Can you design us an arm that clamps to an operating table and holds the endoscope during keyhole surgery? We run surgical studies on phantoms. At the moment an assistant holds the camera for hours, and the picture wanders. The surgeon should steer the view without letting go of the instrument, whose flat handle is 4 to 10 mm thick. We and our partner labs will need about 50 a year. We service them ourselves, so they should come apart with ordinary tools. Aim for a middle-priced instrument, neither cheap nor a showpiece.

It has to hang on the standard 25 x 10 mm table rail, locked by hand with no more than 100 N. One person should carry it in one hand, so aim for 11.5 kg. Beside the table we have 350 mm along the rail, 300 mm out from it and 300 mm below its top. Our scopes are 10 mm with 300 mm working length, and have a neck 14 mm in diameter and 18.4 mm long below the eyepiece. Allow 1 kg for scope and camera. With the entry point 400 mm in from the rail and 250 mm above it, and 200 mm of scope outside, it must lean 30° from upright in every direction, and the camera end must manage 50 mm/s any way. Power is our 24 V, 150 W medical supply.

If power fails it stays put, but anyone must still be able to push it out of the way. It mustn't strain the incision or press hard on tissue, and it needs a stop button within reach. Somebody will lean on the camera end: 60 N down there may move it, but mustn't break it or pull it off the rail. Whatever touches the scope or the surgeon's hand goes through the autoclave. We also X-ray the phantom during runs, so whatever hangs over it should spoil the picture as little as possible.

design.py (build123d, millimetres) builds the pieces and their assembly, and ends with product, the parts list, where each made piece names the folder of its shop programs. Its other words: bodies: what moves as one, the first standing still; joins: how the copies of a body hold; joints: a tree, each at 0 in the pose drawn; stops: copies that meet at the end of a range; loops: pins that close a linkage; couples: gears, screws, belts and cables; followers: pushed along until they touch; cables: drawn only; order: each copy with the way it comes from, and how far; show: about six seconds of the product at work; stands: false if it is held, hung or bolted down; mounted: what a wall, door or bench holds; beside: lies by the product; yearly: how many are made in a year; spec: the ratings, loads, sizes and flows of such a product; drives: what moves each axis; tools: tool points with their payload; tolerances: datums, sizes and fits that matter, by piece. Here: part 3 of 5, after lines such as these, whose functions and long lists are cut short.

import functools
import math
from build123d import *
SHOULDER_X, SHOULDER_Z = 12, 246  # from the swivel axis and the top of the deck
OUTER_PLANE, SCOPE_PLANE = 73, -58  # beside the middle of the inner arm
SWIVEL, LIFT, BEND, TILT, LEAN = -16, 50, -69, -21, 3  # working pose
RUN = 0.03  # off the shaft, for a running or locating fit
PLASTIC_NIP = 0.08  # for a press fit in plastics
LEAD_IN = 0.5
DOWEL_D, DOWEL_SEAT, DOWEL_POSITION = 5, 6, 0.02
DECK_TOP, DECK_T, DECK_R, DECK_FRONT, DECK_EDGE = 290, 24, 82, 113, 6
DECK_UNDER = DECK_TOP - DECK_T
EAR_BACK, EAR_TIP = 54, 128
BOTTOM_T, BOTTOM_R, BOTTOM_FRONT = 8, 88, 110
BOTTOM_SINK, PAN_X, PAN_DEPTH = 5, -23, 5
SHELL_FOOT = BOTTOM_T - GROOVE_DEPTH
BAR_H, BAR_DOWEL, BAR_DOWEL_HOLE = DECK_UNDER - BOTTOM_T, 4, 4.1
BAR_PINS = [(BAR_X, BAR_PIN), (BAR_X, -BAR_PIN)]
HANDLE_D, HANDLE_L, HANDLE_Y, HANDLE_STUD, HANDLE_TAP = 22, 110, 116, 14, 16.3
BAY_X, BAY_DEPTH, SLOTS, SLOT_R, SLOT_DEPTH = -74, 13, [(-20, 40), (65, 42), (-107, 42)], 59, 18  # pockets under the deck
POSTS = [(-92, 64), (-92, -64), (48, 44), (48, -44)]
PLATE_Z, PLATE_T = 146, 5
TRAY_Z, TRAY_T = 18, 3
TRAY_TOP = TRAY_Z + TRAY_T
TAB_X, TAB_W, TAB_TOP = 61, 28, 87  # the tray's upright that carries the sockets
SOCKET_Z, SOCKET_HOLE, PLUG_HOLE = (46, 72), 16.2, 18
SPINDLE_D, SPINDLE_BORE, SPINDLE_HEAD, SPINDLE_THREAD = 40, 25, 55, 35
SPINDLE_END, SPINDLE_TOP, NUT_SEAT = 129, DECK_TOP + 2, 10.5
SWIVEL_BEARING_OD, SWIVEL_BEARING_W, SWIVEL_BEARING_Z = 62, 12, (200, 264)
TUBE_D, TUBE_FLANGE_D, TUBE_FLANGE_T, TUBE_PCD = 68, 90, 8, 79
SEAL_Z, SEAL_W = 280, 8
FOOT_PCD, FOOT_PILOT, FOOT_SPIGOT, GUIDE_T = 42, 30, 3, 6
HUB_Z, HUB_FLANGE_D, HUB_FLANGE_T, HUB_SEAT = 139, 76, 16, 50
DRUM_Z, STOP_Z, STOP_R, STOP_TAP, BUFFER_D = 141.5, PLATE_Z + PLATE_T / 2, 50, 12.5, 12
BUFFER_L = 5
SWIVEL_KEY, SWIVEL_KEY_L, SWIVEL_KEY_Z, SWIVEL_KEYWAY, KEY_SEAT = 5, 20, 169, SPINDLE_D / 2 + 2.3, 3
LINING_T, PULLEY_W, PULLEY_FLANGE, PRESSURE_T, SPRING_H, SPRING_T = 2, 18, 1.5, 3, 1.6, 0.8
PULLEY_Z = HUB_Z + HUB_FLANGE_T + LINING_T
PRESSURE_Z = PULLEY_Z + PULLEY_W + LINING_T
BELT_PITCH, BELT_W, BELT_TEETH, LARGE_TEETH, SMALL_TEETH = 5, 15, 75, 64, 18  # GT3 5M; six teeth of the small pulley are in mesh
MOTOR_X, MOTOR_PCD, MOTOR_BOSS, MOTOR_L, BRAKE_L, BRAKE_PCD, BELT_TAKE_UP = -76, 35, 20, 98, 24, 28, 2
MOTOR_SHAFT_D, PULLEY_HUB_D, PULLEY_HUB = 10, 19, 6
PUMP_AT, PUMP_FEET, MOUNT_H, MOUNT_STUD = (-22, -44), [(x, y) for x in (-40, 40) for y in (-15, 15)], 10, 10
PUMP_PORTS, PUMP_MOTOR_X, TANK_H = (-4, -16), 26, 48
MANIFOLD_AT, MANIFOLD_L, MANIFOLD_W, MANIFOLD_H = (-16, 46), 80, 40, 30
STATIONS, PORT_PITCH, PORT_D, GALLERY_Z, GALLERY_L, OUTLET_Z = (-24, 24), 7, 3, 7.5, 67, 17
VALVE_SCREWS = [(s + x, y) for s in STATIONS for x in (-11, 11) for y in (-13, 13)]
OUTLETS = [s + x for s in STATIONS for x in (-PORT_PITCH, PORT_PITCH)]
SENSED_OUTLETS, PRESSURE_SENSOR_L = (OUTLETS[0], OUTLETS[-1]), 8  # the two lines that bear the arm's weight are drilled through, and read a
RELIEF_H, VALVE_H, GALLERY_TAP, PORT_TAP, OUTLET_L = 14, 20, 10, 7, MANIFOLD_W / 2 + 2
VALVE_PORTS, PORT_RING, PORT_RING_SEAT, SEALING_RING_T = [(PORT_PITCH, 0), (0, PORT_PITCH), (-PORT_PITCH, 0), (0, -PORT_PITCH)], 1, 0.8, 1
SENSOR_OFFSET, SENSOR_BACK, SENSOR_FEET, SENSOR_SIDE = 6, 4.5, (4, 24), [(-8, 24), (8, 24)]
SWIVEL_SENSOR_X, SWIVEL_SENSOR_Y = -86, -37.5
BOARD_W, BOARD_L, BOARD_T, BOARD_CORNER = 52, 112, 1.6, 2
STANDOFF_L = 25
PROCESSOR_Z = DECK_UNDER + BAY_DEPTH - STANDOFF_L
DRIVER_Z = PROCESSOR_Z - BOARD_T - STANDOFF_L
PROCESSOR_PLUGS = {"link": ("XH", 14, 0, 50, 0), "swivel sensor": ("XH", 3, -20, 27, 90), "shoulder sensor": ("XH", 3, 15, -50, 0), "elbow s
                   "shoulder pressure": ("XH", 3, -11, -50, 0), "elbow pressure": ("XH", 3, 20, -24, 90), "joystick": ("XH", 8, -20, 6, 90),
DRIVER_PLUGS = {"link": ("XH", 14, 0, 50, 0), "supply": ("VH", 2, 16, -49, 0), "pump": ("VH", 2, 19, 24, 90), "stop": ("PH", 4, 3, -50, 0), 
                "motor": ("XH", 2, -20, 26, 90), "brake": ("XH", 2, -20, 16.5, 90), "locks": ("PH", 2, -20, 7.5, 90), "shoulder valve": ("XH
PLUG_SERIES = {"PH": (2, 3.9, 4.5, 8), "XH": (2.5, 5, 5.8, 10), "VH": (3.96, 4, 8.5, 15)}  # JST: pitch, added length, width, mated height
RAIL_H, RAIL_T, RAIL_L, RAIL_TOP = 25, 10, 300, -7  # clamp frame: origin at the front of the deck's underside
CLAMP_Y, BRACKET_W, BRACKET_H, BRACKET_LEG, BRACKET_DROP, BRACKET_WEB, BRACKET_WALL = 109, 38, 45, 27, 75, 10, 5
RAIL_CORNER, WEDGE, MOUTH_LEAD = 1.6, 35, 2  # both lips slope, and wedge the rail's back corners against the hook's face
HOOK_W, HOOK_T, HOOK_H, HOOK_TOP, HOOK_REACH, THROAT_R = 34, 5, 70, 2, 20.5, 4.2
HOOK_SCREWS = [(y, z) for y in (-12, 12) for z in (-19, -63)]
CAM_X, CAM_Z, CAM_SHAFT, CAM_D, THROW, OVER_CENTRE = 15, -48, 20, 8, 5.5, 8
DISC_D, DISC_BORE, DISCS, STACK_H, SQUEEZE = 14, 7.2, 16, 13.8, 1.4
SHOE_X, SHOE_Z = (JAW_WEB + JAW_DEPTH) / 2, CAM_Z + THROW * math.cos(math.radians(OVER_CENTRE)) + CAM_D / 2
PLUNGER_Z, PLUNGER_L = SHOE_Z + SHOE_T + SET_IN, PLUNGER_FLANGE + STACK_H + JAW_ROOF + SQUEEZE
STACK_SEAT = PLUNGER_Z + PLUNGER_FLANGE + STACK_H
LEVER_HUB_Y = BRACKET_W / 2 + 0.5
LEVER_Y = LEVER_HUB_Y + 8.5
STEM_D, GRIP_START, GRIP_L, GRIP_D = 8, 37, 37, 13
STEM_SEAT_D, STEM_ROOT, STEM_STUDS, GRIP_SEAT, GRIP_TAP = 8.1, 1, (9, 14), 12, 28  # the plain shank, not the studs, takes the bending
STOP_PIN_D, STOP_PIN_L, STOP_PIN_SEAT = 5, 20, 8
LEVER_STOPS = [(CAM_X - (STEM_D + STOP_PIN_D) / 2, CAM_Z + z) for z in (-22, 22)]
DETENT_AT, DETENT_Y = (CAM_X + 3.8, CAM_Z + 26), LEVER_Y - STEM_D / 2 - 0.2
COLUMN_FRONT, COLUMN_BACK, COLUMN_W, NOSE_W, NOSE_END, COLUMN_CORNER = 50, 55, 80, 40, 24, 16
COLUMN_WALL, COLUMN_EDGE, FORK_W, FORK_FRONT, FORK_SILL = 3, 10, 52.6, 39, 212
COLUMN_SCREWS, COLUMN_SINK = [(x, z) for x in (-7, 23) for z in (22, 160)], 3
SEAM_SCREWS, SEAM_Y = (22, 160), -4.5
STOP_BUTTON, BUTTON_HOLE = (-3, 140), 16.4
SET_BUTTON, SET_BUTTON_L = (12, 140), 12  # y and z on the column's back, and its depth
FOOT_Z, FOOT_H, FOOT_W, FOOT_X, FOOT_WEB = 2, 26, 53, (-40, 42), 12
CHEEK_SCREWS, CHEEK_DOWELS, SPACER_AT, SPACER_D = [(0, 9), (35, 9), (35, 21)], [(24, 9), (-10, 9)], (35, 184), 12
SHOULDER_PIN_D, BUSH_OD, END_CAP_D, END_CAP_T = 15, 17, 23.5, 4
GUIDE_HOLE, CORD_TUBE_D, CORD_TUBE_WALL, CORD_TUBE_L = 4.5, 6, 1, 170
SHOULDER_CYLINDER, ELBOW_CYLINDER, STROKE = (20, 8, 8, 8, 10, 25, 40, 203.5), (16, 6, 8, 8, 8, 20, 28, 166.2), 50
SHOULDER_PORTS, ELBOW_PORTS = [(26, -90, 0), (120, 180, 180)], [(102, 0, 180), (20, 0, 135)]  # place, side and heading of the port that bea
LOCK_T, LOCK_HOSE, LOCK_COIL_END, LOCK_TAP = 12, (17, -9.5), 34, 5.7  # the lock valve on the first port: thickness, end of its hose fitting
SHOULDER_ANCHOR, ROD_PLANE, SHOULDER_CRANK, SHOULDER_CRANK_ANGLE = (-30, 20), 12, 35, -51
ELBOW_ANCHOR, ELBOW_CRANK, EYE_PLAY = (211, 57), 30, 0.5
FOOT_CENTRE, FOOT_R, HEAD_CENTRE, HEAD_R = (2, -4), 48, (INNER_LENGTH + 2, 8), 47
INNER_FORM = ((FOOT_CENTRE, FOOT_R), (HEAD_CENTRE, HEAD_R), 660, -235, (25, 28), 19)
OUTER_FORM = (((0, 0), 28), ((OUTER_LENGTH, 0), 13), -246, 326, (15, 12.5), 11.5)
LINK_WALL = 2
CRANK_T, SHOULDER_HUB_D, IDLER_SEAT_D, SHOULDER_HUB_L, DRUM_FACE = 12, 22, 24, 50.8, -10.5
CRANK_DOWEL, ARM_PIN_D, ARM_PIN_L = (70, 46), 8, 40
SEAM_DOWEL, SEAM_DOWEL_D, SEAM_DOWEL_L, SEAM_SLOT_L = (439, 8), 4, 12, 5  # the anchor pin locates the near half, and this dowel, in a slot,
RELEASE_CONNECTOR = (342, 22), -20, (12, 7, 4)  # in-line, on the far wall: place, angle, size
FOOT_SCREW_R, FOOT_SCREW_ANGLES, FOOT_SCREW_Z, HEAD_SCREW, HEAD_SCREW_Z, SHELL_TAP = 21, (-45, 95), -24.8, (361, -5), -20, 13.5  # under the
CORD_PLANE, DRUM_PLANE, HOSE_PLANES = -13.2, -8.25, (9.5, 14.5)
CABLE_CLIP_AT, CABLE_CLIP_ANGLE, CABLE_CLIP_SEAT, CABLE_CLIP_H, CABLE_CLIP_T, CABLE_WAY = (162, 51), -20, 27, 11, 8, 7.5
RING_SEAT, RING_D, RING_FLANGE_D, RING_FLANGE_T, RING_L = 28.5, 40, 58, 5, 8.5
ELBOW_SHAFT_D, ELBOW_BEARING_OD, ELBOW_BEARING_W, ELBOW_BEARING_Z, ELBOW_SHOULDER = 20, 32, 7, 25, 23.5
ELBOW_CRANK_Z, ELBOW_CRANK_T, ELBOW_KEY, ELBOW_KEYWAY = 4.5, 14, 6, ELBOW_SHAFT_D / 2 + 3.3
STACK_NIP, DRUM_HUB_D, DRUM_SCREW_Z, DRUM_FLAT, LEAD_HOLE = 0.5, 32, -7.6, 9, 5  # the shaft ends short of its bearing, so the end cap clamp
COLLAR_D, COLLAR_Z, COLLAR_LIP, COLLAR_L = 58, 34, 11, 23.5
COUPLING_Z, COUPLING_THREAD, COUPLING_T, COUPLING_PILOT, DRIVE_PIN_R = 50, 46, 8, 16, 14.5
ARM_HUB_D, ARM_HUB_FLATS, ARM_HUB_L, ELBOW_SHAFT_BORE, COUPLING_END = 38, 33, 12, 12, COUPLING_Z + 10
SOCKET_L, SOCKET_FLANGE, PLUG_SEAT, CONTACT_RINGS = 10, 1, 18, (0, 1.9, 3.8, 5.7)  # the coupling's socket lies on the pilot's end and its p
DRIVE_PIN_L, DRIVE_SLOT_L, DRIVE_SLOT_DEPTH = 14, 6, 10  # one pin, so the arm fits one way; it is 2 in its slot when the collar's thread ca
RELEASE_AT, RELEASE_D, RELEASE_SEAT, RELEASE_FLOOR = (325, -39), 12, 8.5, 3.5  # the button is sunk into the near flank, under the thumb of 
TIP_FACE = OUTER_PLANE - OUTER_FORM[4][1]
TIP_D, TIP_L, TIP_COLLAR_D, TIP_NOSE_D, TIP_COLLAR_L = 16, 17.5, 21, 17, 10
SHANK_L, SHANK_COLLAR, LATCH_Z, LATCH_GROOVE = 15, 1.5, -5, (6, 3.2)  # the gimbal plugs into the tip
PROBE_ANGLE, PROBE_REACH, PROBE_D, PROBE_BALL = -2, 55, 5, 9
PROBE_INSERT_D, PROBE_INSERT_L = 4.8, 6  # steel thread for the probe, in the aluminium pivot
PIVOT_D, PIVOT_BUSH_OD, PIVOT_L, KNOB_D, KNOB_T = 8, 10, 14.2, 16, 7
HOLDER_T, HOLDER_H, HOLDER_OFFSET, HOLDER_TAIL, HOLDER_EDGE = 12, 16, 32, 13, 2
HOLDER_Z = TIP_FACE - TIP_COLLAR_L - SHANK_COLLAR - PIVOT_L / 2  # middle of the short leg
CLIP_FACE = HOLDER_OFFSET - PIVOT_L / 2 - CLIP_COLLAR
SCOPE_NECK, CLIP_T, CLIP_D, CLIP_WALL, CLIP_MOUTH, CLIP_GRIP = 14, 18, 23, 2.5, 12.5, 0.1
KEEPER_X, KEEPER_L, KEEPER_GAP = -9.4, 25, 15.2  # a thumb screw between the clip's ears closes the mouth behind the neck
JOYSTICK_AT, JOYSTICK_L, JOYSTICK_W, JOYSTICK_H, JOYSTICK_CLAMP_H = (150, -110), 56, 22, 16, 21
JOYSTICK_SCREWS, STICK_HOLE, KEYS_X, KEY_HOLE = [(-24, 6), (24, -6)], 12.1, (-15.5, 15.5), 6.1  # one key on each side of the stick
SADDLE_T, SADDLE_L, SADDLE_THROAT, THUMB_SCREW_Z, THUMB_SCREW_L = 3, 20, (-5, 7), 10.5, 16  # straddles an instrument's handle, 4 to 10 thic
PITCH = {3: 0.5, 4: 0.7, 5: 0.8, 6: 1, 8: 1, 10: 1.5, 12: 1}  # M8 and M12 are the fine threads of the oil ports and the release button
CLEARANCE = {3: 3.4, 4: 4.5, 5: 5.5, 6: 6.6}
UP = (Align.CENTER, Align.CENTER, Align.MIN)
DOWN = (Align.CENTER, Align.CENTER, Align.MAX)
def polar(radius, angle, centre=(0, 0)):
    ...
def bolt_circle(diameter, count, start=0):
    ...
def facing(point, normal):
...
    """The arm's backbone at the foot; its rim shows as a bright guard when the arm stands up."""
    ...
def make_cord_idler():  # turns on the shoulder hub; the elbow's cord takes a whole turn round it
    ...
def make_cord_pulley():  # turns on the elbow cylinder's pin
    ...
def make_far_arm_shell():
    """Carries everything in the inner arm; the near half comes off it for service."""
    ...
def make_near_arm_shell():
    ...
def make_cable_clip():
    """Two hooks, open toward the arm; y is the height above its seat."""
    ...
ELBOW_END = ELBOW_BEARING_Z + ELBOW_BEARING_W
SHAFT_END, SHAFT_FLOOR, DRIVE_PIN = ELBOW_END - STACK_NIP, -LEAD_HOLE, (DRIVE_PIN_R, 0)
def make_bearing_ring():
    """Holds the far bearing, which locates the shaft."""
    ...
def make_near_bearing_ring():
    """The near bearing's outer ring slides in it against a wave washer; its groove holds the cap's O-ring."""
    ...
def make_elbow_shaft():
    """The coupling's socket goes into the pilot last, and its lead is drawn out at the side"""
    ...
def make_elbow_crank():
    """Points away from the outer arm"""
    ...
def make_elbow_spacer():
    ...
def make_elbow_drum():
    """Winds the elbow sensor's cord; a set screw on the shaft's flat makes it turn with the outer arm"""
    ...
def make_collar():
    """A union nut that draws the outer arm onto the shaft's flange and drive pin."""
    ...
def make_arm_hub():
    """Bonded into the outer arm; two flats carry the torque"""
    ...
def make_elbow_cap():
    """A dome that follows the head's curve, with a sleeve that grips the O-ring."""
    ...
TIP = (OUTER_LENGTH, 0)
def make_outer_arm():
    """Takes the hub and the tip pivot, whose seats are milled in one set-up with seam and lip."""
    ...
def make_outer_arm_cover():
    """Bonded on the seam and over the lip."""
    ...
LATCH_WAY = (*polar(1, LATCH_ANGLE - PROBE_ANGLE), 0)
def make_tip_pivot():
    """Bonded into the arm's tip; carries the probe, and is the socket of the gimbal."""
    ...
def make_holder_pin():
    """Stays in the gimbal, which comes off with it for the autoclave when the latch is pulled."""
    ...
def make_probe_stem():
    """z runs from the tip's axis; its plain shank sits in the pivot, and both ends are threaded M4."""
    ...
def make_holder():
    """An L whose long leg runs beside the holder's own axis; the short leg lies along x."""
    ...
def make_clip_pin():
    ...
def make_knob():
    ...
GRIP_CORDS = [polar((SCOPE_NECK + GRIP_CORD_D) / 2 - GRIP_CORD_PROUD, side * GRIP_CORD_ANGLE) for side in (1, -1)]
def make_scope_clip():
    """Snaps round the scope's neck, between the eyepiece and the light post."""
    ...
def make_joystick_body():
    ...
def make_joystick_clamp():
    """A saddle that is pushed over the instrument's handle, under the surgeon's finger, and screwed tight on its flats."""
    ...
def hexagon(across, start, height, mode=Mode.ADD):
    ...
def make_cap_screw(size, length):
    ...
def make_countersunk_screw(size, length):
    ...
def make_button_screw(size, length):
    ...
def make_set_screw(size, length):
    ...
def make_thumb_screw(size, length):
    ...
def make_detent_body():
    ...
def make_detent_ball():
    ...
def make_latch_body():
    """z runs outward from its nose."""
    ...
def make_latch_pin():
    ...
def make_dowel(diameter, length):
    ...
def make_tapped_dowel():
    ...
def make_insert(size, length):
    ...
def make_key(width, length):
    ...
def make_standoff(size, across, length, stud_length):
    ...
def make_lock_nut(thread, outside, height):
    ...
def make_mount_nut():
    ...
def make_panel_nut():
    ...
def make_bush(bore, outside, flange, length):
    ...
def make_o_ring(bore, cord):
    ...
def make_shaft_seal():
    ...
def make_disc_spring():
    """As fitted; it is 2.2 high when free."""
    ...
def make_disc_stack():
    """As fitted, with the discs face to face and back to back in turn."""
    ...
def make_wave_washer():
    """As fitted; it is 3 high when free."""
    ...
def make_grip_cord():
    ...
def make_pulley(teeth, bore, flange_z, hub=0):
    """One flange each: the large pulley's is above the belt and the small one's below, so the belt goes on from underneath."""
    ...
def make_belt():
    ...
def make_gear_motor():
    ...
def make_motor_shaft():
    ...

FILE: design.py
def make_brake():
    with BuildPart() as brake:
        revolve(half_section((0, 0), (37, 0), (37, -4), (33, -4), (33, -7), (37, -7), (37, -BRAKE_L, 1), (0, -BRAKE_L)), Axis.Z)
        with Locations([facing((x, y, -BRAKE_L), (0, 0, -1)) for x, y in bolt_circle(BRAKE_PCD, 2)]):
            CounterBoreHole(CLEARANCE[3] / 2, 3, 4)
        with Locations((0, 19, -14)):  # lead outlet
            Box(6, 4, 6)
    return brake.part


def make_power_unit():
    """A gear pump in its tank, with the motor on the lid."""
    with BuildPart() as unit:
        with BuildSketch():
            RectangleRounded(100, 46, 7)
        extrude(amount=TANK_H)
        with Locations((PUMP_MOTOR_X, 0, TANK_H)):
            Cylinder(21, 49, align=UP)
        chamfer(unit.edges().group_by(Axis.Z)[-1], 2)
        with Locations([(x, 0, TANK_H) for x in PUMP_PORTS]):
            Cylinder(4, 10, align=UP)
        with Locations((-33, 0, TANK_H)):  # filler and filter
            Cylinder(8, 7, align=UP)
        with Locations([facing((x, y, 0), (0, 0, -1)) for x, y in PUMP_FEET]):
            blind(4, MOUNT_STUD + 1)
    return unit.part


def make_rubber_mount():
    with BuildPart() as mount:
        revolve(half_section((0, -MOUNT_STUD), (4, -MOUNT_STUD, 0.4), (4, 0), (10, 0), (10, MOUNT_H), (4, MOUNT_H), (4, MOUNT_H + MOUNT_STUD, 0.4), (0, MOUNT_H + MOUNT_STUD)), Axis.Z)
    return mount.part


def valve_block(height):
    Box(30, 34, height, align=UP)
    with Locations([(x - STATIONS[0], y) for x, y in VALVE_SCREWS[:4]]):
        Hole(CLEARANCE[3] / 2)
    with Locations([facing((x, y, 0), (0, 0, -1)) for x, y in VALVE_PORTS]):
        blind(PORT_D, RELIEF_H)
        blind(PORT_D + 2 * PORT_RING + 0.2, PORT_RING_SEAT)


def make_relief_valve():
    with BuildPart() as valve:
        valve_block(RELIEF_H)
        with Locations([facing((x, 17, RELIEF_H / 2), (0, 1, 0)) for x in (-6, 6)]):  # adjusting screws
            Cylinder(4, 3, align=UP)
    return valve.part


def make_proportional_valve():
    with BuildPart() as valve:
        valve_block(VALVE_H)
        with Locations([(x, y, VALVE_H) for x, y in ((-7, -3), (7, -3), (0, 9.5))]):  # coils: extend, retract, release
            Cylinder(6, 26, align=UP)
    return valve.part


def make_fitting():
    with BuildPart() as fitting:
        hexagon(8, 0, 10)
        Cylinder(2.5, 5, align=DOWN)
        Hole(1.25)
    return fitting.part


def elbow_fitting():
    """A banjo at the current locations; its hose leaves along x."""
    Cylinder(4, 9, align=UP)
    with Locations(Pos(0, 0, 5) * Rot(0, 90, 0)):
        Cylinder(3.5, 11, align=UP)


def make_elbow_fitting():
    with BuildPart() as fitting:
        elbow_fitting()
        Cylinder(2.5, 5, align=DOWN)
        Cylinder(1.25, 12, mode=Mode.SUBTRACT)
        with Locations(Pos(0, 0, 5) * Rot(0, 90, 0)):
            Cylinder(1.25, 11, align=UP, mode=Mode.SUBTRACT)
    return fitting.part


def make_pressure_sensor():
    with BuildPart() as sensor:
        revolve(half_section((0, -6), (5, -6, 0.5), (5, 0), (8, 0), (8, PRESSURE_SENSOR_L, 0.5), (0, PRESSURE_SENSOR_L)), Axis.Z)
        hexagon(10, 0, 3.5)
        with Locations(Pos(0, 0, PRESSURE_SENSOR_L - 2.2) * Rot(0, 90, 0)):  # lead outlet
            Cylinder(1.8, 6, align=UP)
    return sensor.part


def make_lock_valve():
    """Sits on a cylinder's port by its banjo bolt; hose fitting and coil point along x."""
    (hose_end, hose_y), middle = LOCK_HOSE, SEALING_RING_T + LOCK_T / 2
    with BuildPart() as valve:
        revolve(half_section((0, -5), (5, -5, 0.5), (5, 0), (7.5, 0), (7.5, SEALING_RING_T), (0, SEALING_RING_T)), Axis.Z)
        with BuildSketch(Plane.XY.offset(SEALING_RING_T)), Locations((1, -3.5)):
            RectangleRounded(14, 19, 2)
        extrude(amount=LOCK_T)
        with Locations(facing((8, 0, middle), (1, 0, 0))):
            Cylinder(LOCK_T / 2 - 0.2, LOCK_COIL_END - 8, align=UP)
        with Locations(facing((8, hose_y, middle), (1, 0, 0))):
            Cylinder(3, hose_end - 8, align=UP)
        hexagon(4, SEALING_RING_T + LOCK_T, -3, Mode.SUBTRACT)
    return valve.part


def make_wire_sensor():
    """A spring drum on a potentiometer; the cord leaves along z."""
    with BuildPart() as sensor:
        with Locations((-SENSOR_BACK, 0, 0)):
            Box(36, 28, 36, align=(Align.MIN, Align.CENTER, Align.MIN))
        fillet(sensor.edges().filter_by(Axis.Y).group_by(Axis.Z)[-1].sort_by(Axis.X)[-1], 12)
        Cylinder(3.5, 46, align=UP)
        with Locations([facing((x, 0, 0), (0, 0, -1)) for x in SENSOR_FEET] + [facing((-SENSOR_BACK, y, z), (-1, 0, 0)) for y, z in SENSOR_SIDE]):
            blind(4, 8)
    return sensor.part


def port_places(sizes, ports):
    return [Rot(side, 0, 0) * Pos(x, 0, sizes[5] / 2 - 0.7) * Rot(0, 0, heading) for x, side, heading in ports]


def make_cylinder(sizes, ports):
    """Along x, from the pin of its rear eye."""
    bore, rod, pin, eye, width, cap, start, _ = sizes
    end, neck = start + bore + STROKE, eye + 4
    with BuildPart() as cylinder:
        add(Rot(0, 90, 0) * revolve(half_section((0, neck), (cap, neck, 1), (cap, start + 2), (bore + 2.5, start + 2), (bore + 2.5, end - 4), (cap, end - 4), (cap, end + 18, 1), (2 * rod, end + 18), (2 * rod, end + 24, 1),
                                                 (rod + 0.1, end + 24), (rod + 0.1, end), (bore, end), (bore, start), (0, start)), Axis.Z, mode=Mode.PRIVATE))
        Cylinder(eye, width)
        Box(neck + 1, 2 * eye - 2, width, align=(Align.MIN, Align.CENTER, Align.CENTER))
        Hole((pin + RUN) / 2)
        locked, plain = port_places(sizes, ports)
        with Locations(locked):
            Cylinder(5, 2, align=UP, mode=Mode.SUBTRACT)
            blind(5, LOCK_TAP)
        with Locations(plain):
            elbow_fitting()
    return cylinder.part


def make_piston_rod(sizes):
    """Drawn fully in, in the cylinder's coordinates."""
    bore, rod, pin, eye, width, _, start, closed = sizes
    with BuildPart() as piston:
        add(Rot(0, 90, 0) * revolve(half_section((0, start), (bore - 0.1, start), (bore - 0.1, start + bore), (rod, start + bore), (rod, closed), (0, closed)), Axis.Z, mode=Mode.PRIVATE))
        with Locations((closed, 0)):
            Cylinder(eye, width)
            Hole((pin + RUN) / 2)
    return piston.part


def make_plug(series, ways):
    """A board header with its plug in it; the ribs key them."""
    pitch, extra, width, height = PLUG_SERIES[series]
    length = (ways - 1) * pitch + extra
    with BuildPart() as plug:
        Box(length, width, 0.7 * height, align=UP)
        Box(length - 1.6, width - 1.8, height, align=UP)
        with GridLocations(length - 4, 0, 2, 1):
            Box(1, width / 2, height, align=(Align.CENTER, Align.MIN, Align.MIN))
    return plug.part


def make_socket():
    """M12 panel socket."""
    with BuildPart() as socket:
        revolve(half_section((0, -10), (16, -10, 0.5), (16, 0), (19, 0), (19, 2), (14.5, 2), (14.5, 11), (12, 11), (12, 2.5), (0, 2.5)), Axis.Z)
    return socket.part


def make_cable_plug():
    with BuildPart() as plug:
        revolve(half_section((0, -8), (12, -8, 0.6), (12, 0), (15, 0), (15, 14, 1), (13, 14), (13, 32), (7, 42), (0, 42)), Axis.Z)
    return plug.part


def make_stop_body():
    with BuildPart() as body:
        revolve(half_section((0, -19), (16, -19, 0.5), (16, 0), (20, 0), (20, 5, 1), (13, 5), (13, 14), (0, 14)), Axis.Z)
    return body.part


def make_stop_head():
    with BuildPart() as head:
        revolve(half_section((0, 14), (13.2, 14), (13.2, 9), (17, 9), (17, 18), (25, 19), (25, 28, -5), (0, 29)), Axis.Z)
    return head.part


def make_push_button(barrel, depth):
    """Sealed and flush; the origin is under its bezel."""
    with BuildPart() as button:
        revolve(half_section((0, -depth), (barrel, -depth, 0.5), (barrel, 0), (barrel + 2, 0), (barrel + 2, 1.5, 0.5), (barrel - 2, 1.5), (barrel - 2, 1), (barrel - 3, 1), (barrel - 3, 1.8, -0.3), (0, 1.8)), Axis.Z)
    return button.part


def make_coupling_socket():
    """The origin is under its flange; its contacts are concentric rings, so it mates at any angle."""
    with BuildPart() as socket:
        revolve(half_section((0, -SOCKET_L), (ELBOW_SHAFT_BORE + PLASTIC_NIP, -SOCKET_L, LEAD_IN), (ELBOW_SHAFT_BORE + PLASTIC_NIP, 0), (14, 0), (14, SOCKET_FLANGE), (0, SOCKET_FLANGE)), Axis.Z)
        with BuildSketch(Plane.XY.offset(SOCKET_FLANGE)):
            for radius in CONTACT_RINGS[:0:-1]:
                Circle(radius - 0.7)
                Circle(radius - 1.2, mode=Mode.SUBTRACT)
        extrude(amount=-0.2, mode=Mode.SUBTRACT)
    return socket.part


def make_coupling_plug():
    """In the socket's coordinates, with its sprung pins at half their stroke."""
    face, back = SOCKET_FLANGE + 1.5, COUPLING_Z + PLUG_SEAT - COUPLING_END
    with BuildPart() as plug:
        revolve(half_section((0, face), (COUPLING_PILOT + PLASTIC_NIP, face), (COUPLING_PILOT + PLASTIC_NIP, back, LEAD_IN), (0, back)), Axis.Z)
        with Locations([(*polar(radius, 120 * k), SOCKET_FLANGE) for k, radius in enumerate(CONTACT_RINGS)]):
            Cylinder(0.5, face - SOCKET_FLANGE, align=UP)
    return plug.part


def make_inline_connector():
    """Both halves, mated; the leads leave along x."""
    length, width, height = RELEASE_CONNECTOR[2]
    with BuildPart() as connector:
        Box(length, width - 1.6, height - 0.8, align=UP)
        with Locations((-1, 0)):
            Box(length - 4, width, height, align=UP)
    return connector.part


def make_lead_sleeve():
    """Its collar lies on the drum."""
    with BuildPart() as sleeve:
        revolve(half_section((3, 1), (7, 1, -0.4), (7, 0), (LEAD_HOLE, 0), (LEAD_HOLE, -6, 0.4), (3, -6)), Axis.Z)
    return sleeve.part


def make_thumb_stick():
    with BuildPart() as stick:
        revolve(half_section((0, -11), (12, -11), (12, 0), (15, 0), (15, 2), (7, 6), (4, 6), (4, 11), (10, 11), (10, 14, -1.4), (0, 14)), Axis.Z)
    return stick.part


def make_key_button():
    with BuildPart() as key:
        revolve(half_section((0, -8), (6, -8), (6, 0), (7.5, 0), (7.5, 1), (5.5, 1), (5.5, 3.5, -1), (0, 3.5)), Axis.Z)
    return key.part


def make_probe_ball():
    with BuildPart() as ball:
        Sphere(PROBE_BALL / 2)
        with Locations((0, 0, 1)):
            blind(4, PROBE_BALL)
    return ball.part


def make_rail():
    with BuildPart() as rail:
        with BuildSketch(Plane.XZ):
            RectangleRounded(RAIL_T, RAIL_H, RAIL_CORNER)
        extrude(amount=RAIL_L / 2, both=True)
    return rail.part


def make_laparoscope():
    """Along z, from the middle of its neck; the light post points along -x."""
    half = CLIP_T / 2 + 0.2
    with BuildPart() as scope:
        revolve(half_section((0, -345), (10, -345, 1), (10, -44), (17, -38), (17, -half, 0.5), (SCOPE_NECK, -half), (SCOPE_NECK, half), (19, half), (32, 15), (32, 22, 1), (0, 22)), Axis.Z)
        with Locations(facing((0, 0, -32), (-1, 0, 0))):
            Cylinder(4, 24, align=UP)
            with Locations((0, 0, 22)):
                Cylinder(5, 36, align=UP)
            with Locations((0, 0, 58)):
                Cone(5, 3, 14, align=UP)
        with Locations([facing((0, 0, 18.5), (s, 0, 0)) for s in (1, -1)]):  # the coupler's release buttons
            Cylinder(3, 21, align=UP)
    return scope.part


CAMERA_LEAD = Pos(-5, 0, 82) * Rot(0, -32, 0)


def make_camera_head():
    with BuildPart() as camera:
        with BuildSketch(Plane.XY.offset(50)):
            RectangleRounded(33, 31, 5)
        extrude(amount=34)
        fillet(camera.edges().group_by(Axis.Z)[-1], 3)
        with BuildSketch(Plane.XY.offset(77)):  # seam of the back cap
            RectangleRounded(35, 33, 6)
            RectangleRounded(31.8, 29.8, 4.4, mode=Mode.SUBTRACT)
        extrude(amount=1, mode=Mode.SUBTRACT)
        revolve(half_section((0, 22), (24, 22), (24, 25), (29, 25, 1.5), (29, 47, 1.5), (22, 47), (22, 51), (0, 51)), Axis.Z)
        with Locations((0, 0, 32), (0, 0, 40)):  # between the focus and zoom rings
            Torus(14.5, 0.8, mode=Mode.SUBTRACT)
        with Locations(CAMERA_LEAD):
            Cone(5, 3, 26, align=UP)
            Cylinder(6.5, 7, align=UP)  # gland of the lead
    return camera.part


# ---------------------------------------------------------------- Places

FLIP = Rot(180, 0, 0)
BASE = Pos(0, 0, 0)
SPINDLE = Rot(0, 0, SWIVEL)
COLUMN = Pos(0, 0, DECK_TOP) * SPINDLE
SHOULDER = COLUMN * Location(Plane((SHOULDER_X, 0, SHOULDER_Z), x_dir=(-1, 0, 0), z_dir=(0, 1, 0)))
INNER = SHOULDER * Rot(0, 0, LIFT)
OUTER = INNER * Pos(*ELBOW) * Rot(0, 0, BEND)
HOLDER = OUTER * Pos(*TIP) * Rot(0, 0, TILT - LIFT - BEND)
CLIP = HOLDER * Pos(0, 0, SCOPE_PLANE) * Rot(LEAN, 0, 0)
SCOPE = CLIP * Rot(-90, 0, 0)
PROBE = OUTER * Pos(*TIP, OUTER_PLANE) * Rot(0, 0, PROBE_ANGLE) * Rot(0, 90, 0)
TIP_PIVOT = OUTER * Pos(*TIP, TIP_FACE) * Rot(0, 0, PROBE_ANGLE)
LATCH = TIP_PIVOT * facing((0, 0, LATCH_Z), LATCH_WAY) * Pos(0, 0, PIVOT_D / 2 + 0.3)
RELEASE = OUTER * facing((*RELEASE_AT, OUTER_PLANE - RELEASE_SEAT), (0, 0, -1))
ROD_PIN = OUTER * Pos(-ELBOW_CRANK, 0, -ELBOW_CYLINDER[4] / 2 - EYE_PLAY)
CLEAT = INNER * Pos(*CABLE_CLIP_AT, -CABLE_CLIP_SEAT) * Rot(0, 0, CABLE_CLIP_ANGLE + 90) * Rot(-90, 0, 0)
WALL_SLOPE = (INNER_FORM[4][1] - INNER_FORM[4][0]) / HEAD_CENTRE[0]

INLINE = INNER * Pos(0, 0, INNER_FORM[4][0] - LINK_WALL) * Rot(0, -math.degrees(math.atan(WALL_SLOPE)), 0) * Pos(*RELEASE_CONNECTOR[0]) * Rot(0, 0, RELEASE_CONNECTOR[1]) * FLIP
MOTOR = Pos(MOTOR_X, 0, PLATE_Z)
PUMP = Pos(*PUMP_AT, TRAY_TOP + MOUNT_H)
MANIFOLD = Pos(*MANIFOLD_AT, TRAY_TOP)
SENSORS = [Location(Plane((SWIVEL_SENSOR_X, SWIVEL_SENSOR_Y, DRUM_Z), x_dir=(0, 0, -1), z_dir=(1, 0, 0))), Pos(SENSOR_OFFSET, 0, TRAY_TOP), Pos(-SENSOR_OFFSET, 0, TRAY_TOP) * Rot(0, 0, 180)]
PROCESSOR, DRIVER = Pos(BAY_X, 0, PROCESSOR_Z) * FLIP, Pos(BAY_X, 0, DRIVER_Z) * FLIP
SOCKETS = [facing((TAB_X + TRAY_T, 0, z), (1, 0, 0)) for z in SOCKET_Z]
BUTTON = COLUMN * facing((STOP_BUTTON[0], COLUMN_W / 2, STOP_BUTTON[1]), (0, 1, 0))
SET = COLUMN * facing((COLUMN_BACK, *SET_BUTTON), (1, 0, 0))
JOYSTICK = Pos(*JOYSTICK_AT, JOYSTICK_CLAMP_H) * Rot(0, 0, -90)
SIDES = (1, -1)
CLAMPS = [Pos(-DECK_FRONT, side * CLAMP_Y, DECK_UNDER) for side in SIDES]
LEVERS = [clamp * Location(Plane((CAM_X, 0, CAM_Z), x_dir=(0, 0, -1), z_dir=(0, side, 0))) for clamp, side in zip(CLAMPS, SIDES)]
DETENTS = [clamp * facing((DETENT_AT[0], side * DETENT_Y, DETENT_AT[1]), (0, side, 0)) for clamp, side in zip(CLAMPS, SIDES)]
INLET_PLACES = [MANIFOLD * Pos(0, y, MANIFOLD_H + SEALING_RING_T) for y in (-PORT_PITCH, PORT_PITCH)]
OUTLET_PLACES = [MANIFOLD * Location(Plane((x, -MANIFOLD_W / 2 - SEALING_RING_T, OUTLET_Z), x_dir=(0, 0, 1), z_dir=(0, -1, 0))) for x in OUTLETS]
PRESSURE_PLACES = [MANIFOLD * Location(Plane((x, MANIFOLD_W / 2 + SEALING_RING_T, OUTLET_Z), x_dir=(0, 0, 1), z_dir=(0, 1, 0))) for x in SENSED_OUTLETS]
GALLERIES = [MANIFOLD * facing((-MANIFOLD_L / 2, y, GALLERY_Z), (-1, 0, 0)) for y in (-PORT_PITCH, PORT_PITCH)]
PLUGS = {(board, name): place * Pos(x, y, BOARD_T) * Rot(0, 0, angle)
         for board, place, plugs in (("processor", PROCESSOR, PROCESSOR_PLUGS), ("driver", DRIVER, DRIVER_PLUGS)) for name, (_, _, x, y, angle) in plugs.items()}


def plugs_of(series, ways):
    return [PLUGS[board, name] for board, plugs in (("processor", PROCESSOR_PLUGS), ("driver", DRIVER_PLUGS)) for name, plug in plugs.items() if plug[:2] == (series, ways)]


def aimed(frame, anchor, pin, z):
    """The place of a cylinder between two pins, and the distance between them."""
    dx, dy = pin[0] - anchor[0], pin[1] - anchor[1]
    return frame * Pos(*anchor, z) * Rot(0, 0, math.degrees(math.atan2(dy, dx))), math.hypot(dx, dy)


SHOULDER_RAM, SHOULDER_SPAN = aimed(SHOULDER, (SHOULDER_X - SHOULDER_ANCHOR[0], SHOULDER_ANCHOR[1] - SHOULDER_Z), polar(SHOULDER_CRANK, LIFT + SHOULDER_CRANK_ANGLE), ROD_PLANE)
ELBOW_RAM, ELBOW_SPAN = aimed(INNER, ELBOW_ANCHOR, polar(-ELBOW_CRANK, BEND, ELBOW), 0)
SHOULDER_OUT, ELBOW_OUT = SHOULDER_SPAN - SHOULDER_CYLINDER[7], ELBOW_SPAN - ELBOW_CYLINDER[7]
LOCKS = [SHOULDER_RAM * port_places(SHOULDER_CYLINDER, SHOULDER_PORTS)[0], ELBOW_RAM * port_places(ELBOW_CYLINDER, ELBOW_PORTS)[0]]


def both_sides(frame, z):
    return [frame * Pos(0, 0, z), frame * Pos(0, 0, -z) * FLIP]


def on_cheeks(points, y):
    return [COLUMN * facing((x, side * y, z), (0, side, 0)) for side in SIDES for x, z in points]


def from_below(points, z):
    return [Pos(x, y, z) * FLIP for x, y in points]


if __name__ == "__main__":
    lower_post, upper_post, side_bar, handle = make_lower_post(), make_upper_post(), make_side_bar(), make_handle()
    bracket, hook, jaw, plunger, lever_hub, stem, grip = make_clamp_bracket(), make_clamp_hook(), make_clamp_jaw(), make_jaw_plunger(), make_lever_hub(), make_lever_stem(), make_lever_grip()
    lining, cheek, end_cap, knob, washer = make_friction_lining(), make_cheek(), make_end_cap(), make_knob(), make_ring(10, 5.3, 1)
    disc_stack, pressure_sensor, gallery_plug, lock_valve, grip_cord = make_disc_stack(), make_pressure_sensor(), make_set_screw(8, 8), make_lock_valve(), make_grip_cord()
    swivel_outer, swivel_inner = make_ring(SWIVEL_BEARING_OD, 47.2, SWIVEL_BEARING_W), make_ring(47, SPINDLE_D, SWIVEL_BEARING_W)
    elbow_outer, elbow_inner = make_ring(ELBOW_BEARING_OD, 24.2, ELBOW_BEARING_W), make_ring(23.8, ELBOW_SHAFT_D, ELBOW_BEARING_W)
    shoulder_bush, pivot_bush = make_bush(SHOULDER_PIN_D, BUSH_OD, 23, 12), make_bush(PIVOT_D, PIVOT_BUSH_OD, 15, 5.5)
    board_standoff, tray_standoff, seam_insert = make_standoff(3, 5.5, STANDOFF_L, 6), make_standoff(5, 8, TRAY_Z - BOTTOM_T, 8), make_insert(3, 4)
    sensor, mount, relief, valve, fitting, elbow = make_wire_sensor(), make_rubber_mount(), make_relief_valve(), make_proportional_valve(), make_fitting(), make_elbow_fitting()
    port_ring, sealing_ring = make_o_ring(PORT_D, PORT_RING), make_ring(7.5, 5.2, SEALING_RING_T)
    shoe, detent, detent_ball, hub_screw = make_jaw_shoe(), make_detent_body(), make_detent_ball(), make_set_screw(3, 3)
    socket, panel_nut, key_button = make_socket(), make_panel_nut(), make_key_button()
    plug = {kind: make_plug(*kind) for kind in {p[:2] for p in [*PROCESSOR_PLUGS.values(), *DRIVER_PLUGS.values()]}}
    holder_bores = [HOLDER * Pos(0, 0, HOLDER_Z), CLIP * Pos(HOLDER_OFFSET, 0, 0) * Rot(0, 90, 0)]
    key_way = Plane(x_dir=(0, 0, 1), origin=(0, 0, 0), z_dir=(0, 1, 0)).location

    assembly = Compound(children=[
        Pos(0, 0, DECK_UNDER) * make_deck(),  # Deck-1
        BASE * make_bottom_plate(),  # Bottom plate-1
        Pos(0, 0, SHELL_FOOT) * make_front_shell(),  # Front shell-1
        Pos(0, 0, SHELL_FOOT) * make_rear_shell(),  # Rear shell-1
        *[Pos(x, y, BOTTOM_T) * Rot(0, 0, 0 if y > 0 else 180) * side_bar for x, y in BAR_PINS],  # Side bar
        *[Pos(x, y, z) * make_dowel(BAR_DOWEL, 12) for x, y in BAR_PINS for z in (BOTTOM_T - 4, DECK_UNDER - 8)],  # Side bar dowel
        *[facing((-EAR_BACK, side * HANDLE_Y, DECK_TOP - DECK_T / 2), (1, 0, 0)) * handle for side in SIDES],  # Handle
        *[Pos(x, y, PLATE_Z + PLATE_T) * upper_post for x, y in POSTS],  # Upper post
        *[Pos(x, y, TRAY_TOP) * lower_post for x, y in POSTS],  # Lower post
        Pos(0, 0, PLATE_Z) * make_drive_plate(),  # Drive plate-1
        Pos(0, 0, TRAY_Z) * make_tray(),  # Tray-1
        *[place * tray_standoff for place in from_below(POSTS, TRAY_Z)],  # Tray standoff
        *[place * make_cap_screw(5, 8) for place in from_below(POSTS, BOTTOM_SINK)],  # Bottom screw

        Pos(-DECK_FRONT - HOOK_T - RAIL_T / 2, 0, DECK_UNDER + RAIL_TOP - RAIL_H / 2) * make_rail(),  # Table rail-1
        *[place * bracket for place in CLAMPS],  # Clamp bracket
        *[place * make_cap_screw(6, 20) for place in from_below(EAR_SCREWS, DECK_UNDER - BRACKET_WEB)],  # Bracket screw
        *[place * hook for place in CLAMPS],  # Clamp hook
        *[place * facing((-HOOK_T, y, z), (-1, 0, 0)) * make_countersunk_screw(4, 12) for place in CLAMPS for y, z in HOOK_SCREWS],  # Hook screw
        *[place * jaw for place in CLAMPS],  # Clamp jaw
        *[place * Pos(SHOE_X, 0, PLUNGER_Z) * plunger for place in CLAMPS],  # Jaw plunger
        *[place * Pos(SHOE_X, 0, STACK_SEAT - STACK_H) * disc_stack for place in CLAMPS],  # Jaw spring
        *[place * Pos(SHOE_X, 0, PLUNGER_Z + PLUNGER_L) * washer for place in CLAMPS],  # Plunger washer
        *[place * Pos(SHOE_X, 0, PLUNGER_Z + PLUNGER_L + 1) * make_button_screw(5, 10) for place in CLAMPS],  # Plunger screw
        *[place * Pos(SHOE_X, 0, SHOE_Z) * shoe for place in CLAMPS],  # Jaw shoe
        LEVERS[0] * make_far_eccentric(),  # Far eccentric-1
        LEVERS[1] * make_near_eccentric(),  # Near eccentric-1
        *[place * Pos(0, 0, LEVER_HUB_Y) * lever_hub for place in LEVERS],  # Lever hub
        *[place * facing((0, side * (CAM_SHAFT / 2 + 3), LEVER_Y), (0, side, 0)) * hub_screw for place in LEVERS for side in SIDES],  # Hub set screw
        *[place * facing((STEM_ROOT, 0, LEVER_Y), (1, 0, 0)) * stem for place in LEVERS],  # Lever stem
        *[place * facing((GRIP_START, 0, LEVER_Y), (1, 0, 0)) * grip for place in LEVERS],  # Lever grip
        *[place * facing((x, side * (BRACKET_W / 2 - STOP_PIN_SEAT), z), (0, side, 0)) * make_dowel(STOP_PIN_D, STOP_PIN_L) for place, side in zip(CLAMPS, SIDES) for x, z in LEVER_STOPS],  # Lever stop
        *[place * detent for place in DETENTS],  # Lever detent
        *[place * detent_ball for place in DETENTS],  # Detent ball

        Pos(0, 0, SEAL_Z) * make_shaft_seal(),  # Shaft seal-1
        Pos(0, 0, SWIVEL_BEARING_Z[0]) * make_bearing_tube(),  # Bearing tube-1
        *[place * make_cap_screw(5, 16) for place in from_below(TUBE_SCREWS, DECK_UNDER - TUBE_FLANGE_T)],  # Tube screw
        *[Pos(0, 0, z) * swivel_outer for z in SWIVEL_BEARING_Z],  # Swivel bearing outer ring
        *[Pos(0, 0, z) * swivel_inner for z in SWIVEL_BEARING_Z],  # Swivel bearing inner ring
        SPINDLE * Pos(0, 0, SPINDLE_END) * make_spindle(),  # Spindle-1
        SPINDLE * Pos(0, SPINDLE_D / 2 - KEY_SEAT, SWIVEL_KEY_Z) * key_way * make_key(SWIVEL_KEY, SWIVEL_KEY_L),  # Spindle key-1
        SPINDLE * Pos(0, 0, HUB_Z) * make_clutch_hub(),  # Clutch hub-1
        SPINDLE * Pos(0, 0, HUB_Z) * FLIP * make_lock_nut(SPINDLE_THREAD, 52, 8),  # Spindle nut-1
        *[Pos(0, 0, z) * lining for z in (PULLEY_Z - LINING_T, PULLEY_Z + PULLEY_W)],  # Friction lining
        Pos(0, 0, PULLEY_Z) * make_pulley(LARGE_TEETH, HUB_SEAT + 0.05, PULLEY_W - PULLEY_FLANGE),  # Spindle pulley-1
        SPINDLE * Pos(0, 0, PRESSURE_Z) * make_pressure_plate(),  # Pressure plate-1
        Pos(0, 0, PRESSURE_Z + PRESSURE_T) * make_disc_spring(),  # Clutch spring-1
        Pos(0, 0, PRESSURE_Z + PRESSURE_T + SPRING_H) * make_lock_nut(HUB_SEAT, 70, 11),  # Clutch nut-1
        SPINDLE * facing((HUB_FLANGE_D / 2, 0, STOP_Z), (1, 0, 0)) * make_ring(BUFFER_D, 6, BUFFER_L),  # Stop buffer-1
        SPINDLE * facing((HUB_FLANGE_D / 2 + BUFFER_L, 0, STOP_Z), (1, 0, 0)) * make_cap_screw(6, 16),  # Stop screw-1
        Pos(0, 0, PULLEY_Z + PULLEY_W / 2) * make_belt(),  # Belt-1
        MOTOR * make_gear_motor(),  # Swivel motor-1
        MOTOR * Rot(0, 0, 90) * make_motor_shaft(),  # Motor shaft-1
        Pos(MOTOR_X, 0, PULLEY_Z) * Rot(0, 0, 90) * make_pulley(SMALL_TEETH, MOTOR_SHAFT_D, 0, PULLEY_HUB),  # Motor pulley-1
        facing((MOTOR_X, MOTOR_SHAFT_D / 2 + 4, PULLEY_Z - PULLEY_HUB / 2), (0, 1, 0)) * make_set_screw(4, 5),  # Pulley set screw-1
        *[Pos(x, y, PLATE_Z + PLATE_T) * make_cap_screw(4, 12) for x, y in MOTOR_SCREWS + SWIVEL_SENSOR_SCREWS],  # Plate screw
        MOTOR * Pos(0, 0, -MOTOR_L) * make_brake(),  # Swivel brake-1
        *[MOTOR * place * make_cap_screw(3, 25) for place in from_below(bolt_circle(BRAKE_PCD, 2), 4 - MOTOR_L - BRAKE_L)],  # Brake screw

        PUMP * make_power_unit(),  # Pump unit-1
        *[Pos(x, y, TRAY_TOP) * mount for x, y in PUMP_MOUNTS],  # Pump mount
        *[place * make_mount_nut() for place in from_below(PUMP_MOUNTS, TRAY_Z)],  # Mount nut
        *[place * make_cap_screw(4, 10) for place in from_below(MANIFOLD_MOUNTS + SENSOR_MOUNTS, TRAY_Z)],  # Tray screw
        MANIFOLD * make_manifold(),  # Manifold-1
        *[MANIFOLD * Pos(x, 0, MANIFOLD_H) * relief for x in STATIONS],  # Relief valve
        *[MANIFOLD * Pos(x, 0, MANIFOLD_H + RELIEF_H) * valve for x in STATIONS],  # Proportional valve
        *[MANIFOLD * Pos(x, y, MANIFOLD_H + RELIEF_H + VALVE_H) * make_cap_screw(3, 40) for x, y in VALVE_SCREWS],  # Valve screw
        *[MANIFOLD * Pos(s + x, y, z + PORT_RING_SEAT / 2) * port_ring for z in (MANIFOLD_H, MANIFOLD_H + RELIEF_H) for s in STATIONS for x, y in VALVE_PORTS],  # Port O-ring
        *[place * FLIP * sealing_ring for place in INLET_PLACES + OUTLET_PLACES + PRESSURE_PLACES],  # Fitting seal
        *[place * fitting for place in INLET_PLACES],  # Inlet fitting
        *[place * elbow for place in OUTLET_PLACES],  # Outlet fitting
        *[place * pressure_sensor for place in PRESSURE_PLACES],  # Pressure sensor
        *[place * gallery_plug for place in GALLERIES],  # Gallery plug
        SENSORS[0] * sensor,  # Swivel sensor-1
        *[place * sensor for place in SENSORS[1:]],  # Draw wire sensor

        *[place * board_standoff for z in (DECK_UNDER + BAY_DEPTH, PROCESSOR_Z - BOARD_T) for place in from_below(STANDOFFS, z)],  # Board standoff
        PROCESSOR * make_processor_board(),  # Processor board-1
        DRIVER * make_driver_board(),  # Driver board-1
        *[place * make_cap_screw(3, 6) for place in from_below(STANDOFFS, DRIVER_Z - BOARD_T)],  # Board screw
        *[place * plug["XH", 2] for place in plugs_of("XH", 2)],  # Two way connector
        *[place * plug["XH", 3] for place in plugs_of("XH", 3)],  # Sensor connector
        *[place * plug["XH", 4] for place in plugs_of("XH", 4)],  # Button connector
        *[place * plug["XH", 5] for place in plugs_of("XH", 5)],  # Valve connector
        *[place * plug["XH", 8] for place in plugs_of("XH", 8)],  # Joystick connector
        *[place * plug["XH", 14] for place in plugs_of("XH", 14)],  # Link connector
        *[place * plug["PH", 2] for place in plugs_of("PH", 2)],  # Lock connector
        *[place * plug["PH", 4] for place in plugs_of("PH", 4)],  # Stop connector
        *[place * plug["VH", 2] for place in plugs_of("VH", 2)],  # Power connector
        SOCKETS[0] * socket,  # Joystick socket-1
        SOCKETS[1] * socket,  # Supply socket-1
        *[place * Pos(0, 0, -TRAY_T) * FLIP * panel_nut for place in SOCKETS],  # Socket nut

        COLUMN * Pos(0, 0, FOOT_Z - FOOT_SPIGOT - GUIDE_T) * make_cord_guide(),  # Cord guide-1
        COLUMN * Pos(0, 0, FOOT_Z - FOOT_SPIGOT - CORD_TUBE_L) * make_cord_tube(),  # Cord tube-1
        COLUMN * make_column_foot(),  # Column foot-1
        *[COLUMN * Pos(x, y, FOOT_Z + FOOT_WEB) * make_cap_screw(5, 20) for x, y in FOOT_BOLTS],  # Foot screw
        *[COLUMN * Pos(0, y, 0) * Rot(90, 0, 0) * cheek for y in (CHEEK_OUTSIDE, -FOOT_W / 2)],  # Cheek
        *[place * make_dowel(DOWEL_D, 12) for place in on_cheeks(CHEEK_DOWELS, FOOT_W / 2 - DOWEL_SEAT)],  # Cheek dowel
        COLUMN * facing((SPACER_AT[0], -FOOT_W / 2, SPACER_AT[1]), (0, 1, 0)) * make_cheek_spacer(),  # Cheek spacer-1
        *[place * make_button_screw(5, 14) for place in on_cheeks(CHEEK_SCREWS + [SPACER_AT], CHEEK_OUTSIDE)],  # Cheek screw
        COLUMN * make_far_column_shell(),  # Far column shell-1
        COLUMN * make_near_column_shell(),  # Near column shell-1
        *[place * make_cap_screw(3, 10) for place in on_cheeks(COLUMN_SCREWS, COLUMN_W / 2 - COLUMN_SINK)],  # Column screw
        *[COLUMN * facing((COLUMN_WALL - COLUMN_FRONT, SEAM_Y, z), (-1, 0, 0)) * seam_insert for z in SEAM_SCREWS],  # Seam insert
        *[COLUMN * facing((-COLUMN_FRONT, SEAM_Y, z), (-1, 0, 0)) * make_countersunk_screw(3, 8) for z in SEAM_SCREWS],  # Seam screw
        BUTTON * make_stop_body(),  # Stop button-1
        BUTTON * make_stop_head(),  # Stop button head-1
        SET * make_push_button(16, SET_BUTTON_L),  # Set button-1
        *[place * Pos(0, 0, -COLUMN_WALL) * FLIP * make_ring(20, 16, 4) for place in (BUTTON, SET)],  # Button nut

        SHOULDER * make_shoulder_pin(),  # Shoulder pin-1
        *[place * end_cap for place in [*both_sides(SHOULDER, CHEEK_OUTSIDE), both_sides(OUTER, ELBOW_END)[1]]],  # End cap
        *[place * Pos(0, 0, END_CAP_T) * make_countersunk_screw(5, 12) for place in [*both_sides(SHOULDER, CHEEK_OUTSIDE), both_sides(OUTER, ELBOW_END)[1]]],  # End screw
        SHOULDER_RAM * make_cylinder(SHOULDER_CYLINDER, SHOULDER_PORTS),  # Shoulder cylinder-1
        SHOULDER_RAM * Pos(SHOULDER_OUT, 0, 0) * make_piston_rod(SHOULDER_CYLINDER),  # Shoulder rod-1
        SHOULDER_RAM * Pos(0, 0, -25 - ROD_PLANE) * make_dowel(8, 50),  # Shoulder anchor pin-1
        *[place * lock_valve for place in LOCKS],  # Lock valve
        INNER * make_shoulder_hub(),  # Shoulder hub-1
        *[place * shoulder_bush for place in both_sides(INNER, SHOULDER_HUB_L / 2)],  # Shoulder bush
        INNER * make_shoulder_crank(),  # Shoulder crank-1
        INNER * Pos(*CRANK_PIN, -CRANK_T / 2) * make_dowel(8, 24),  # Shoulder crank pin-1
        INNER * Pos(0, 0, CORD_PLANE) * make_cord_idler(),  # Cord idler-1
        INNER * Pos(*ELBOW_ANCHOR, CORD_PLANE) * make_cord_pulley(),  # Cord pulley-1
        INNER * Pos(*CRANK_DOWEL, -ARM_PIN_L / 2) * make_dowel(ARM_PIN_D, ARM_PIN_L),  # Crank dowel-1
        INNER * make_far_arm_shell(),  # Far arm shell-1
        INNER * make_near_arm_shell(),  # Near arm shell-1
        INNER * Pos(*SEAM_DOWEL, -SEAM_DOWEL_L / 2) * make_dowel(SEAM_DOWEL_D, SEAM_DOWEL_L),  # Seam dowel-1
        INLINE * make_inline_connector(),  # Release connector-1
        *[INNER * place * make_countersunk_screw(4, 30) for place in from_below(FOOT_SCREWS, FOOT_SCREW_Z)],  # Arm foot screw
        INNER * Pos(*HEAD_SCREW, HEAD_SCREW_Z) * FLIP * make_cap_screw(4, 30),  # Arm head screw-1
        CLEAT * make_cable_clip(),  # Cable clip-1
        CLEAT * facing((0, CABLE_CLIP_H, 0), (0, 1, 0)) * make_cap_screw(4, 50),  # Clip screw-1

        ELBOW_RAM * make_cylinder(ELBOW_CYLINDER, ELBOW_PORTS),  # Elbow cylinder-1
        ELBOW_RAM * Pos(ELBOW_OUT, 0, 0) * make_piston_rod(ELBOW_CYLINDER),  # Elbow rod-1
        ELBOW_RAM * Pos(0, 0, -ARM_PIN_L / 2) * make_dowel(ARM_PIN_D, ARM_PIN_L),  # Elbow anchor pin-1
        INNER * Pos(*ELBOW, RING_SEAT) * make_bearing_ring(),  # Bearing ring-1
        INNER * Pos(*ELBOW, -RING_SEAT) * FLIP * make_near_bearing_ring(),  # Near bearing ring-1
        INNER * Pos(*ELBOW, -ELBOW_BEARING_Z) * make_wave_washer(),  # Wave washer-1
        *[place * elbow_outer for place in both_sides(OUTER, ELBOW_BEARING_Z)],  # Elbow bearing outer ring
        *[place * elbow_inner for place in both_sides(OUTER, ELBOW_BEARING_Z)],  # Elbow bearing inner ring
        OUTER * make_elbow_shaft(),  # Elbow shaft-1
        OUTER * Pos(0, ELBOW_SHAFT_D / 2 - KEY_SEAT, ELBOW_CRANK_Z + ELBOW_CRANK_T / 2) * key_way * make_key(ELBOW_KEY, ELBOW_CRANK_T),  # Elbow key-1
        OUTER * Pos(0, 0, ELBOW_CRANK_Z) * make_elbow_crank(),  # Elbow crank-1
        ROD_PIN * make_tapped_dowel(),  # Elbow crank pin-1
        ROD_PIN * FLIP * washer,  # Rod washer-1
        ROD_PIN * Pos(0, 0, -1) * FLIP * make_button_screw(5, 8),  # Rod screw-1
        OUTER * Pos(0, 0, ELBOW_CRANK_Z + ELBOW_CRANK_T) * make_elbow_spacer(),  # Elbow spacer-1
        OUTER * make_elbow_drum(),  # Elbow drum-1
        OUTER * facing((0, DRUM_FLAT + 6, DRUM_SCREW_Z), (0, 1, 0)) * make_set_screw(4, 6),  # Drum set screw-1
        OUTER * facing((ELBOW_SHOULDER / 2, 0, 0), (1, 0, 0)) * make_lead_sleeve(),  # Lead sleeve-1
        INNER * Pos(*ELBOW, -RING_SEAT - RING_FLANGE_T / 2) * make_o_ring(55, 2),  # Cap O-ring-1
        INNER * make_elbow_cap(),  # Elbow cap-1
        OUTER * Pos(*DRIVE_PIN, COLLAR_Z + COLLAR_LIP) * make_dowel(DOWEL_D, DRIVE_PIN_L),  # Drive pin-1
        OUTER * Pos(0, 0, COUPLING_END) * make_coupling_socket(),  # Coupling socket-1
        OUTER * Pos(0, 0, COUPLING_END) * make_coupling_plug(),  # Coupling plug-1
        OUTER * Pos(0, 0, COLLAR_Z) * make_collar(),  # Collar-1
        OUTER * Pos(0, 0, COUPLING_Z) * make_arm_hub(),  # Arm hub-1
        OUTER * Pos(0, 0, OUTER_PLANE) * make_outer_arm(),  # Outer arm-1
        OUTER * Pos(0, 0, OUTER_PLANE) * make_outer_arm_cover(),  # Outer arm cover-1
        RELEASE * make_push_button(RELEASE_D, 8),  # Release button-1

        TIP_PIVOT * make_tip_pivot(),  # Tip pivot-1
        TIP_PIVOT * facing((-0.5, 0, OUTER_FORM[4][1]), (-1, 0, 0)) * make_ring(PROBE_INSERT_D, 4, PROBE_INSERT_L),  # Probe insert-1
        LATCH * make_latch_body(),  # Tip latch-1
        LATCH * make_latch_pin(),  # Tip latch pin-1

        TIP_PIVOT * Pos(0, 0, -TIP_COLLAR_L) * make_holder_pin(),  # Holder pin-1
        PROBE * make_probe_stem(),  # Probe stem-1
        PROBE * Pos(0, 0, PROBE_REACH) * make_probe_ball(),  # Probe ball-1
        HOLDER * make_holder(),  # Holder-1
        *[place * pivot_bush for bore in holder_bores for place in both_sides(bore, HOLDER_T / 2)],  # Pivot bush
        holder_bores[0] * Pos(0, 0, -PIVOT_L / 2) * FLIP * knob,  # Holder knob-1
        holder_bores[1] * Pos(0, 0, PIVOT_L / 2) * knob,  # Clip knob-1
        CLIP * facing((CLIP_FACE, 0, 0), (1, 0, 0)) * make_clip_pin(),  # Clip pin-1
        CLIP * make_scope_clip(),  # Scope clip-1
        *[CLIP * facing((x, 0, z), (0, 1, 0)) * grip_cord for x, z in GRIP_CORDS],  # Grip cord
        CLIP * facing((KEEPER_X, 0, -CLIP_D / 2), (0, 0, -1)) * make_thumb_screw(4, KEEPER_L),  # Clip keeper-1
        SCOPE * make_laparoscope(),  # Laparoscope-1
        SCOPE * make_camera_head(),  # Camera head-1

        JOYSTICK * make_joystick_body(),  # Joystick body-1
        JOYSTICK * Pos(0, 0, -JOYSTICK_CLAMP_H) * make_joystick_clamp(),  # Joystick clamp-1
        *[JOYSTICK * place * make_countersunk_screw(3, 8) for place in from_below(JOYSTICK_SCREWS, -SADDLE_T)],  # Joystick screw
        JOYSTICK * facing((0, -THUMB_SCREW_L, THUMB_SCREW_Z - JOYSTICK_CLAMP_H), (0, -1, 0)) * make_thumb_screw(5, THUMB_SCREW_L),  # Joystick thumb screw-1
        JOYSTICK * Pos(0, 0, JOYSTICK_H) * make_thumb_stick(),  # Thumb stick-1
        *[JOYSTICK * Pos(x, 0, JOYSTICK_H) * key_button for x in KEYS_X],  # Joystick key
        SOCKETS[0] * Pos(0, 0, 11) * make_cable_plug(),  # Joystick plug-1
    ])


# ---------------------------------------------------------------- Product


def at(place, x=0, y=0, z=0):
    return [round(v, 3) for v in (place * Pos(x, y, z)).position]


def way(place, x=0, y=0, z=1):
    return [round(v, 5) for v in ((place * Pos(x, y, z)).position - place.position).normalized()]


def copies(name, *numbers):
    """copies("Pin", 4) is Pin-1 to Pin-4, copies("Pin", 3, 4) is Pin-3 to Pin-4."""
    return [f"{name}-{k}" for k in range(numbers[0] if len(numbers) > 1 else 1, numbers[-1] + 1)]


def single(*names):
    return [f"{name}-1" for name in names]


def made(name, material, finish, *threads, **more):
    return {name: {"folder": name.lower().replace(" ", "_"), "material": material, "finish": finish, **({"threads": list(threads)} if threads else {}), **more}}


def bought(name, sold_as, finish=None, material=None, grams=None, *threads, **more):
    entry = {"bought": sold_as, "finish": finish, "material": material, "grams": grams, "threads": list(threads), **more}
    return {name: {key: value for key, value in entry.items() if value}}


def thread(male, size, start, end, pitch=None):
    return {"male": male, "d": size, "pitch": pitch or PITCH[size], "from": list(start), "to": list(end)}


def male(size, start, end, pitch=None):
    return thread(True, size, (0, 0, start), (0, 0, end), pitch)


def female(size, start, end, points=((0, 0),), pitch=None):
    return [thread(False, size, (x, y, start), (x, y, end), pitch) for x, y in points]


def port_thread(sizes, ports):
    port = port_places(sizes, ports)[0]
    return thread(False, 5, at(port), at(port, z=-LOCK_TAP))


ALUMINIUM, HARD_ALUMINIUM, SHEET, CAST, ACETAL, NYLON = "aluminium 6061-T6", "aluminium 7075-T6", "aluminium 5052-H32", "aluminium A356", "acetal (POM)", "PA12"
STAINLESS, HARD_STAINLESS = "stainless steel 303", "stainless steel 420"
SATIN, DYED, BRIGHT, BLACK, CASE = "aluminium", "#1f2225 anodised", "stainless steel", "#1f2225 paint", "#d5d7d6 paint"
MOTOR_NAME = "planetary gear motor 42 mm, 24 V, 30 W, 130:1, 20 rpm, 5 N m, 10 mm shaft in two ball bearings for 400 N, with spring-applied brake 0.2 N m, 24 V, 5 W"
BEARING_NAME = "angular contact ball bearing 7908, 40 x 62 x 12"
SHOULDER_RAM_NAME = "miniature hydraulic cylinder 20/8 x 50, aluminium barrel, rear eye and screw-on rod eye for 8 mm pins, M5 ports, one banjo, 60 bar"
ELBOW_RAM_NAME = "miniature hydraulic cylinder 16/6 x 50, aluminium barrel, rear eye and screw-on rod eye for 8 mm pins, M5 ports, one banjo, 60 bar"
STOP_NAME = "emergency stop button 16 mm, mushroom 25, twist release, 2 NC"
SOCKET_NAME = "M12 panel socket, M16 x 1.5 mount, IP67"
DETENT_NAME = "ball plunger M8 x 16, slot, stainless, 15 to 30 N"
LOCK_NAME = "miniature solenoid seat valve, normally shut, banjo M5 with seals, for 4 mm hose, with throttle, free return and 50 bar relief, 24 V, 3 W"
COUPLING_NAME = "4 concentric contacts, mates at any angle, 24 V 2 A, with lead"
LATCH_NAME = "mini index plunger M6 x 0.75, stainless, pin 3, travel 3, 4 to 10 N"
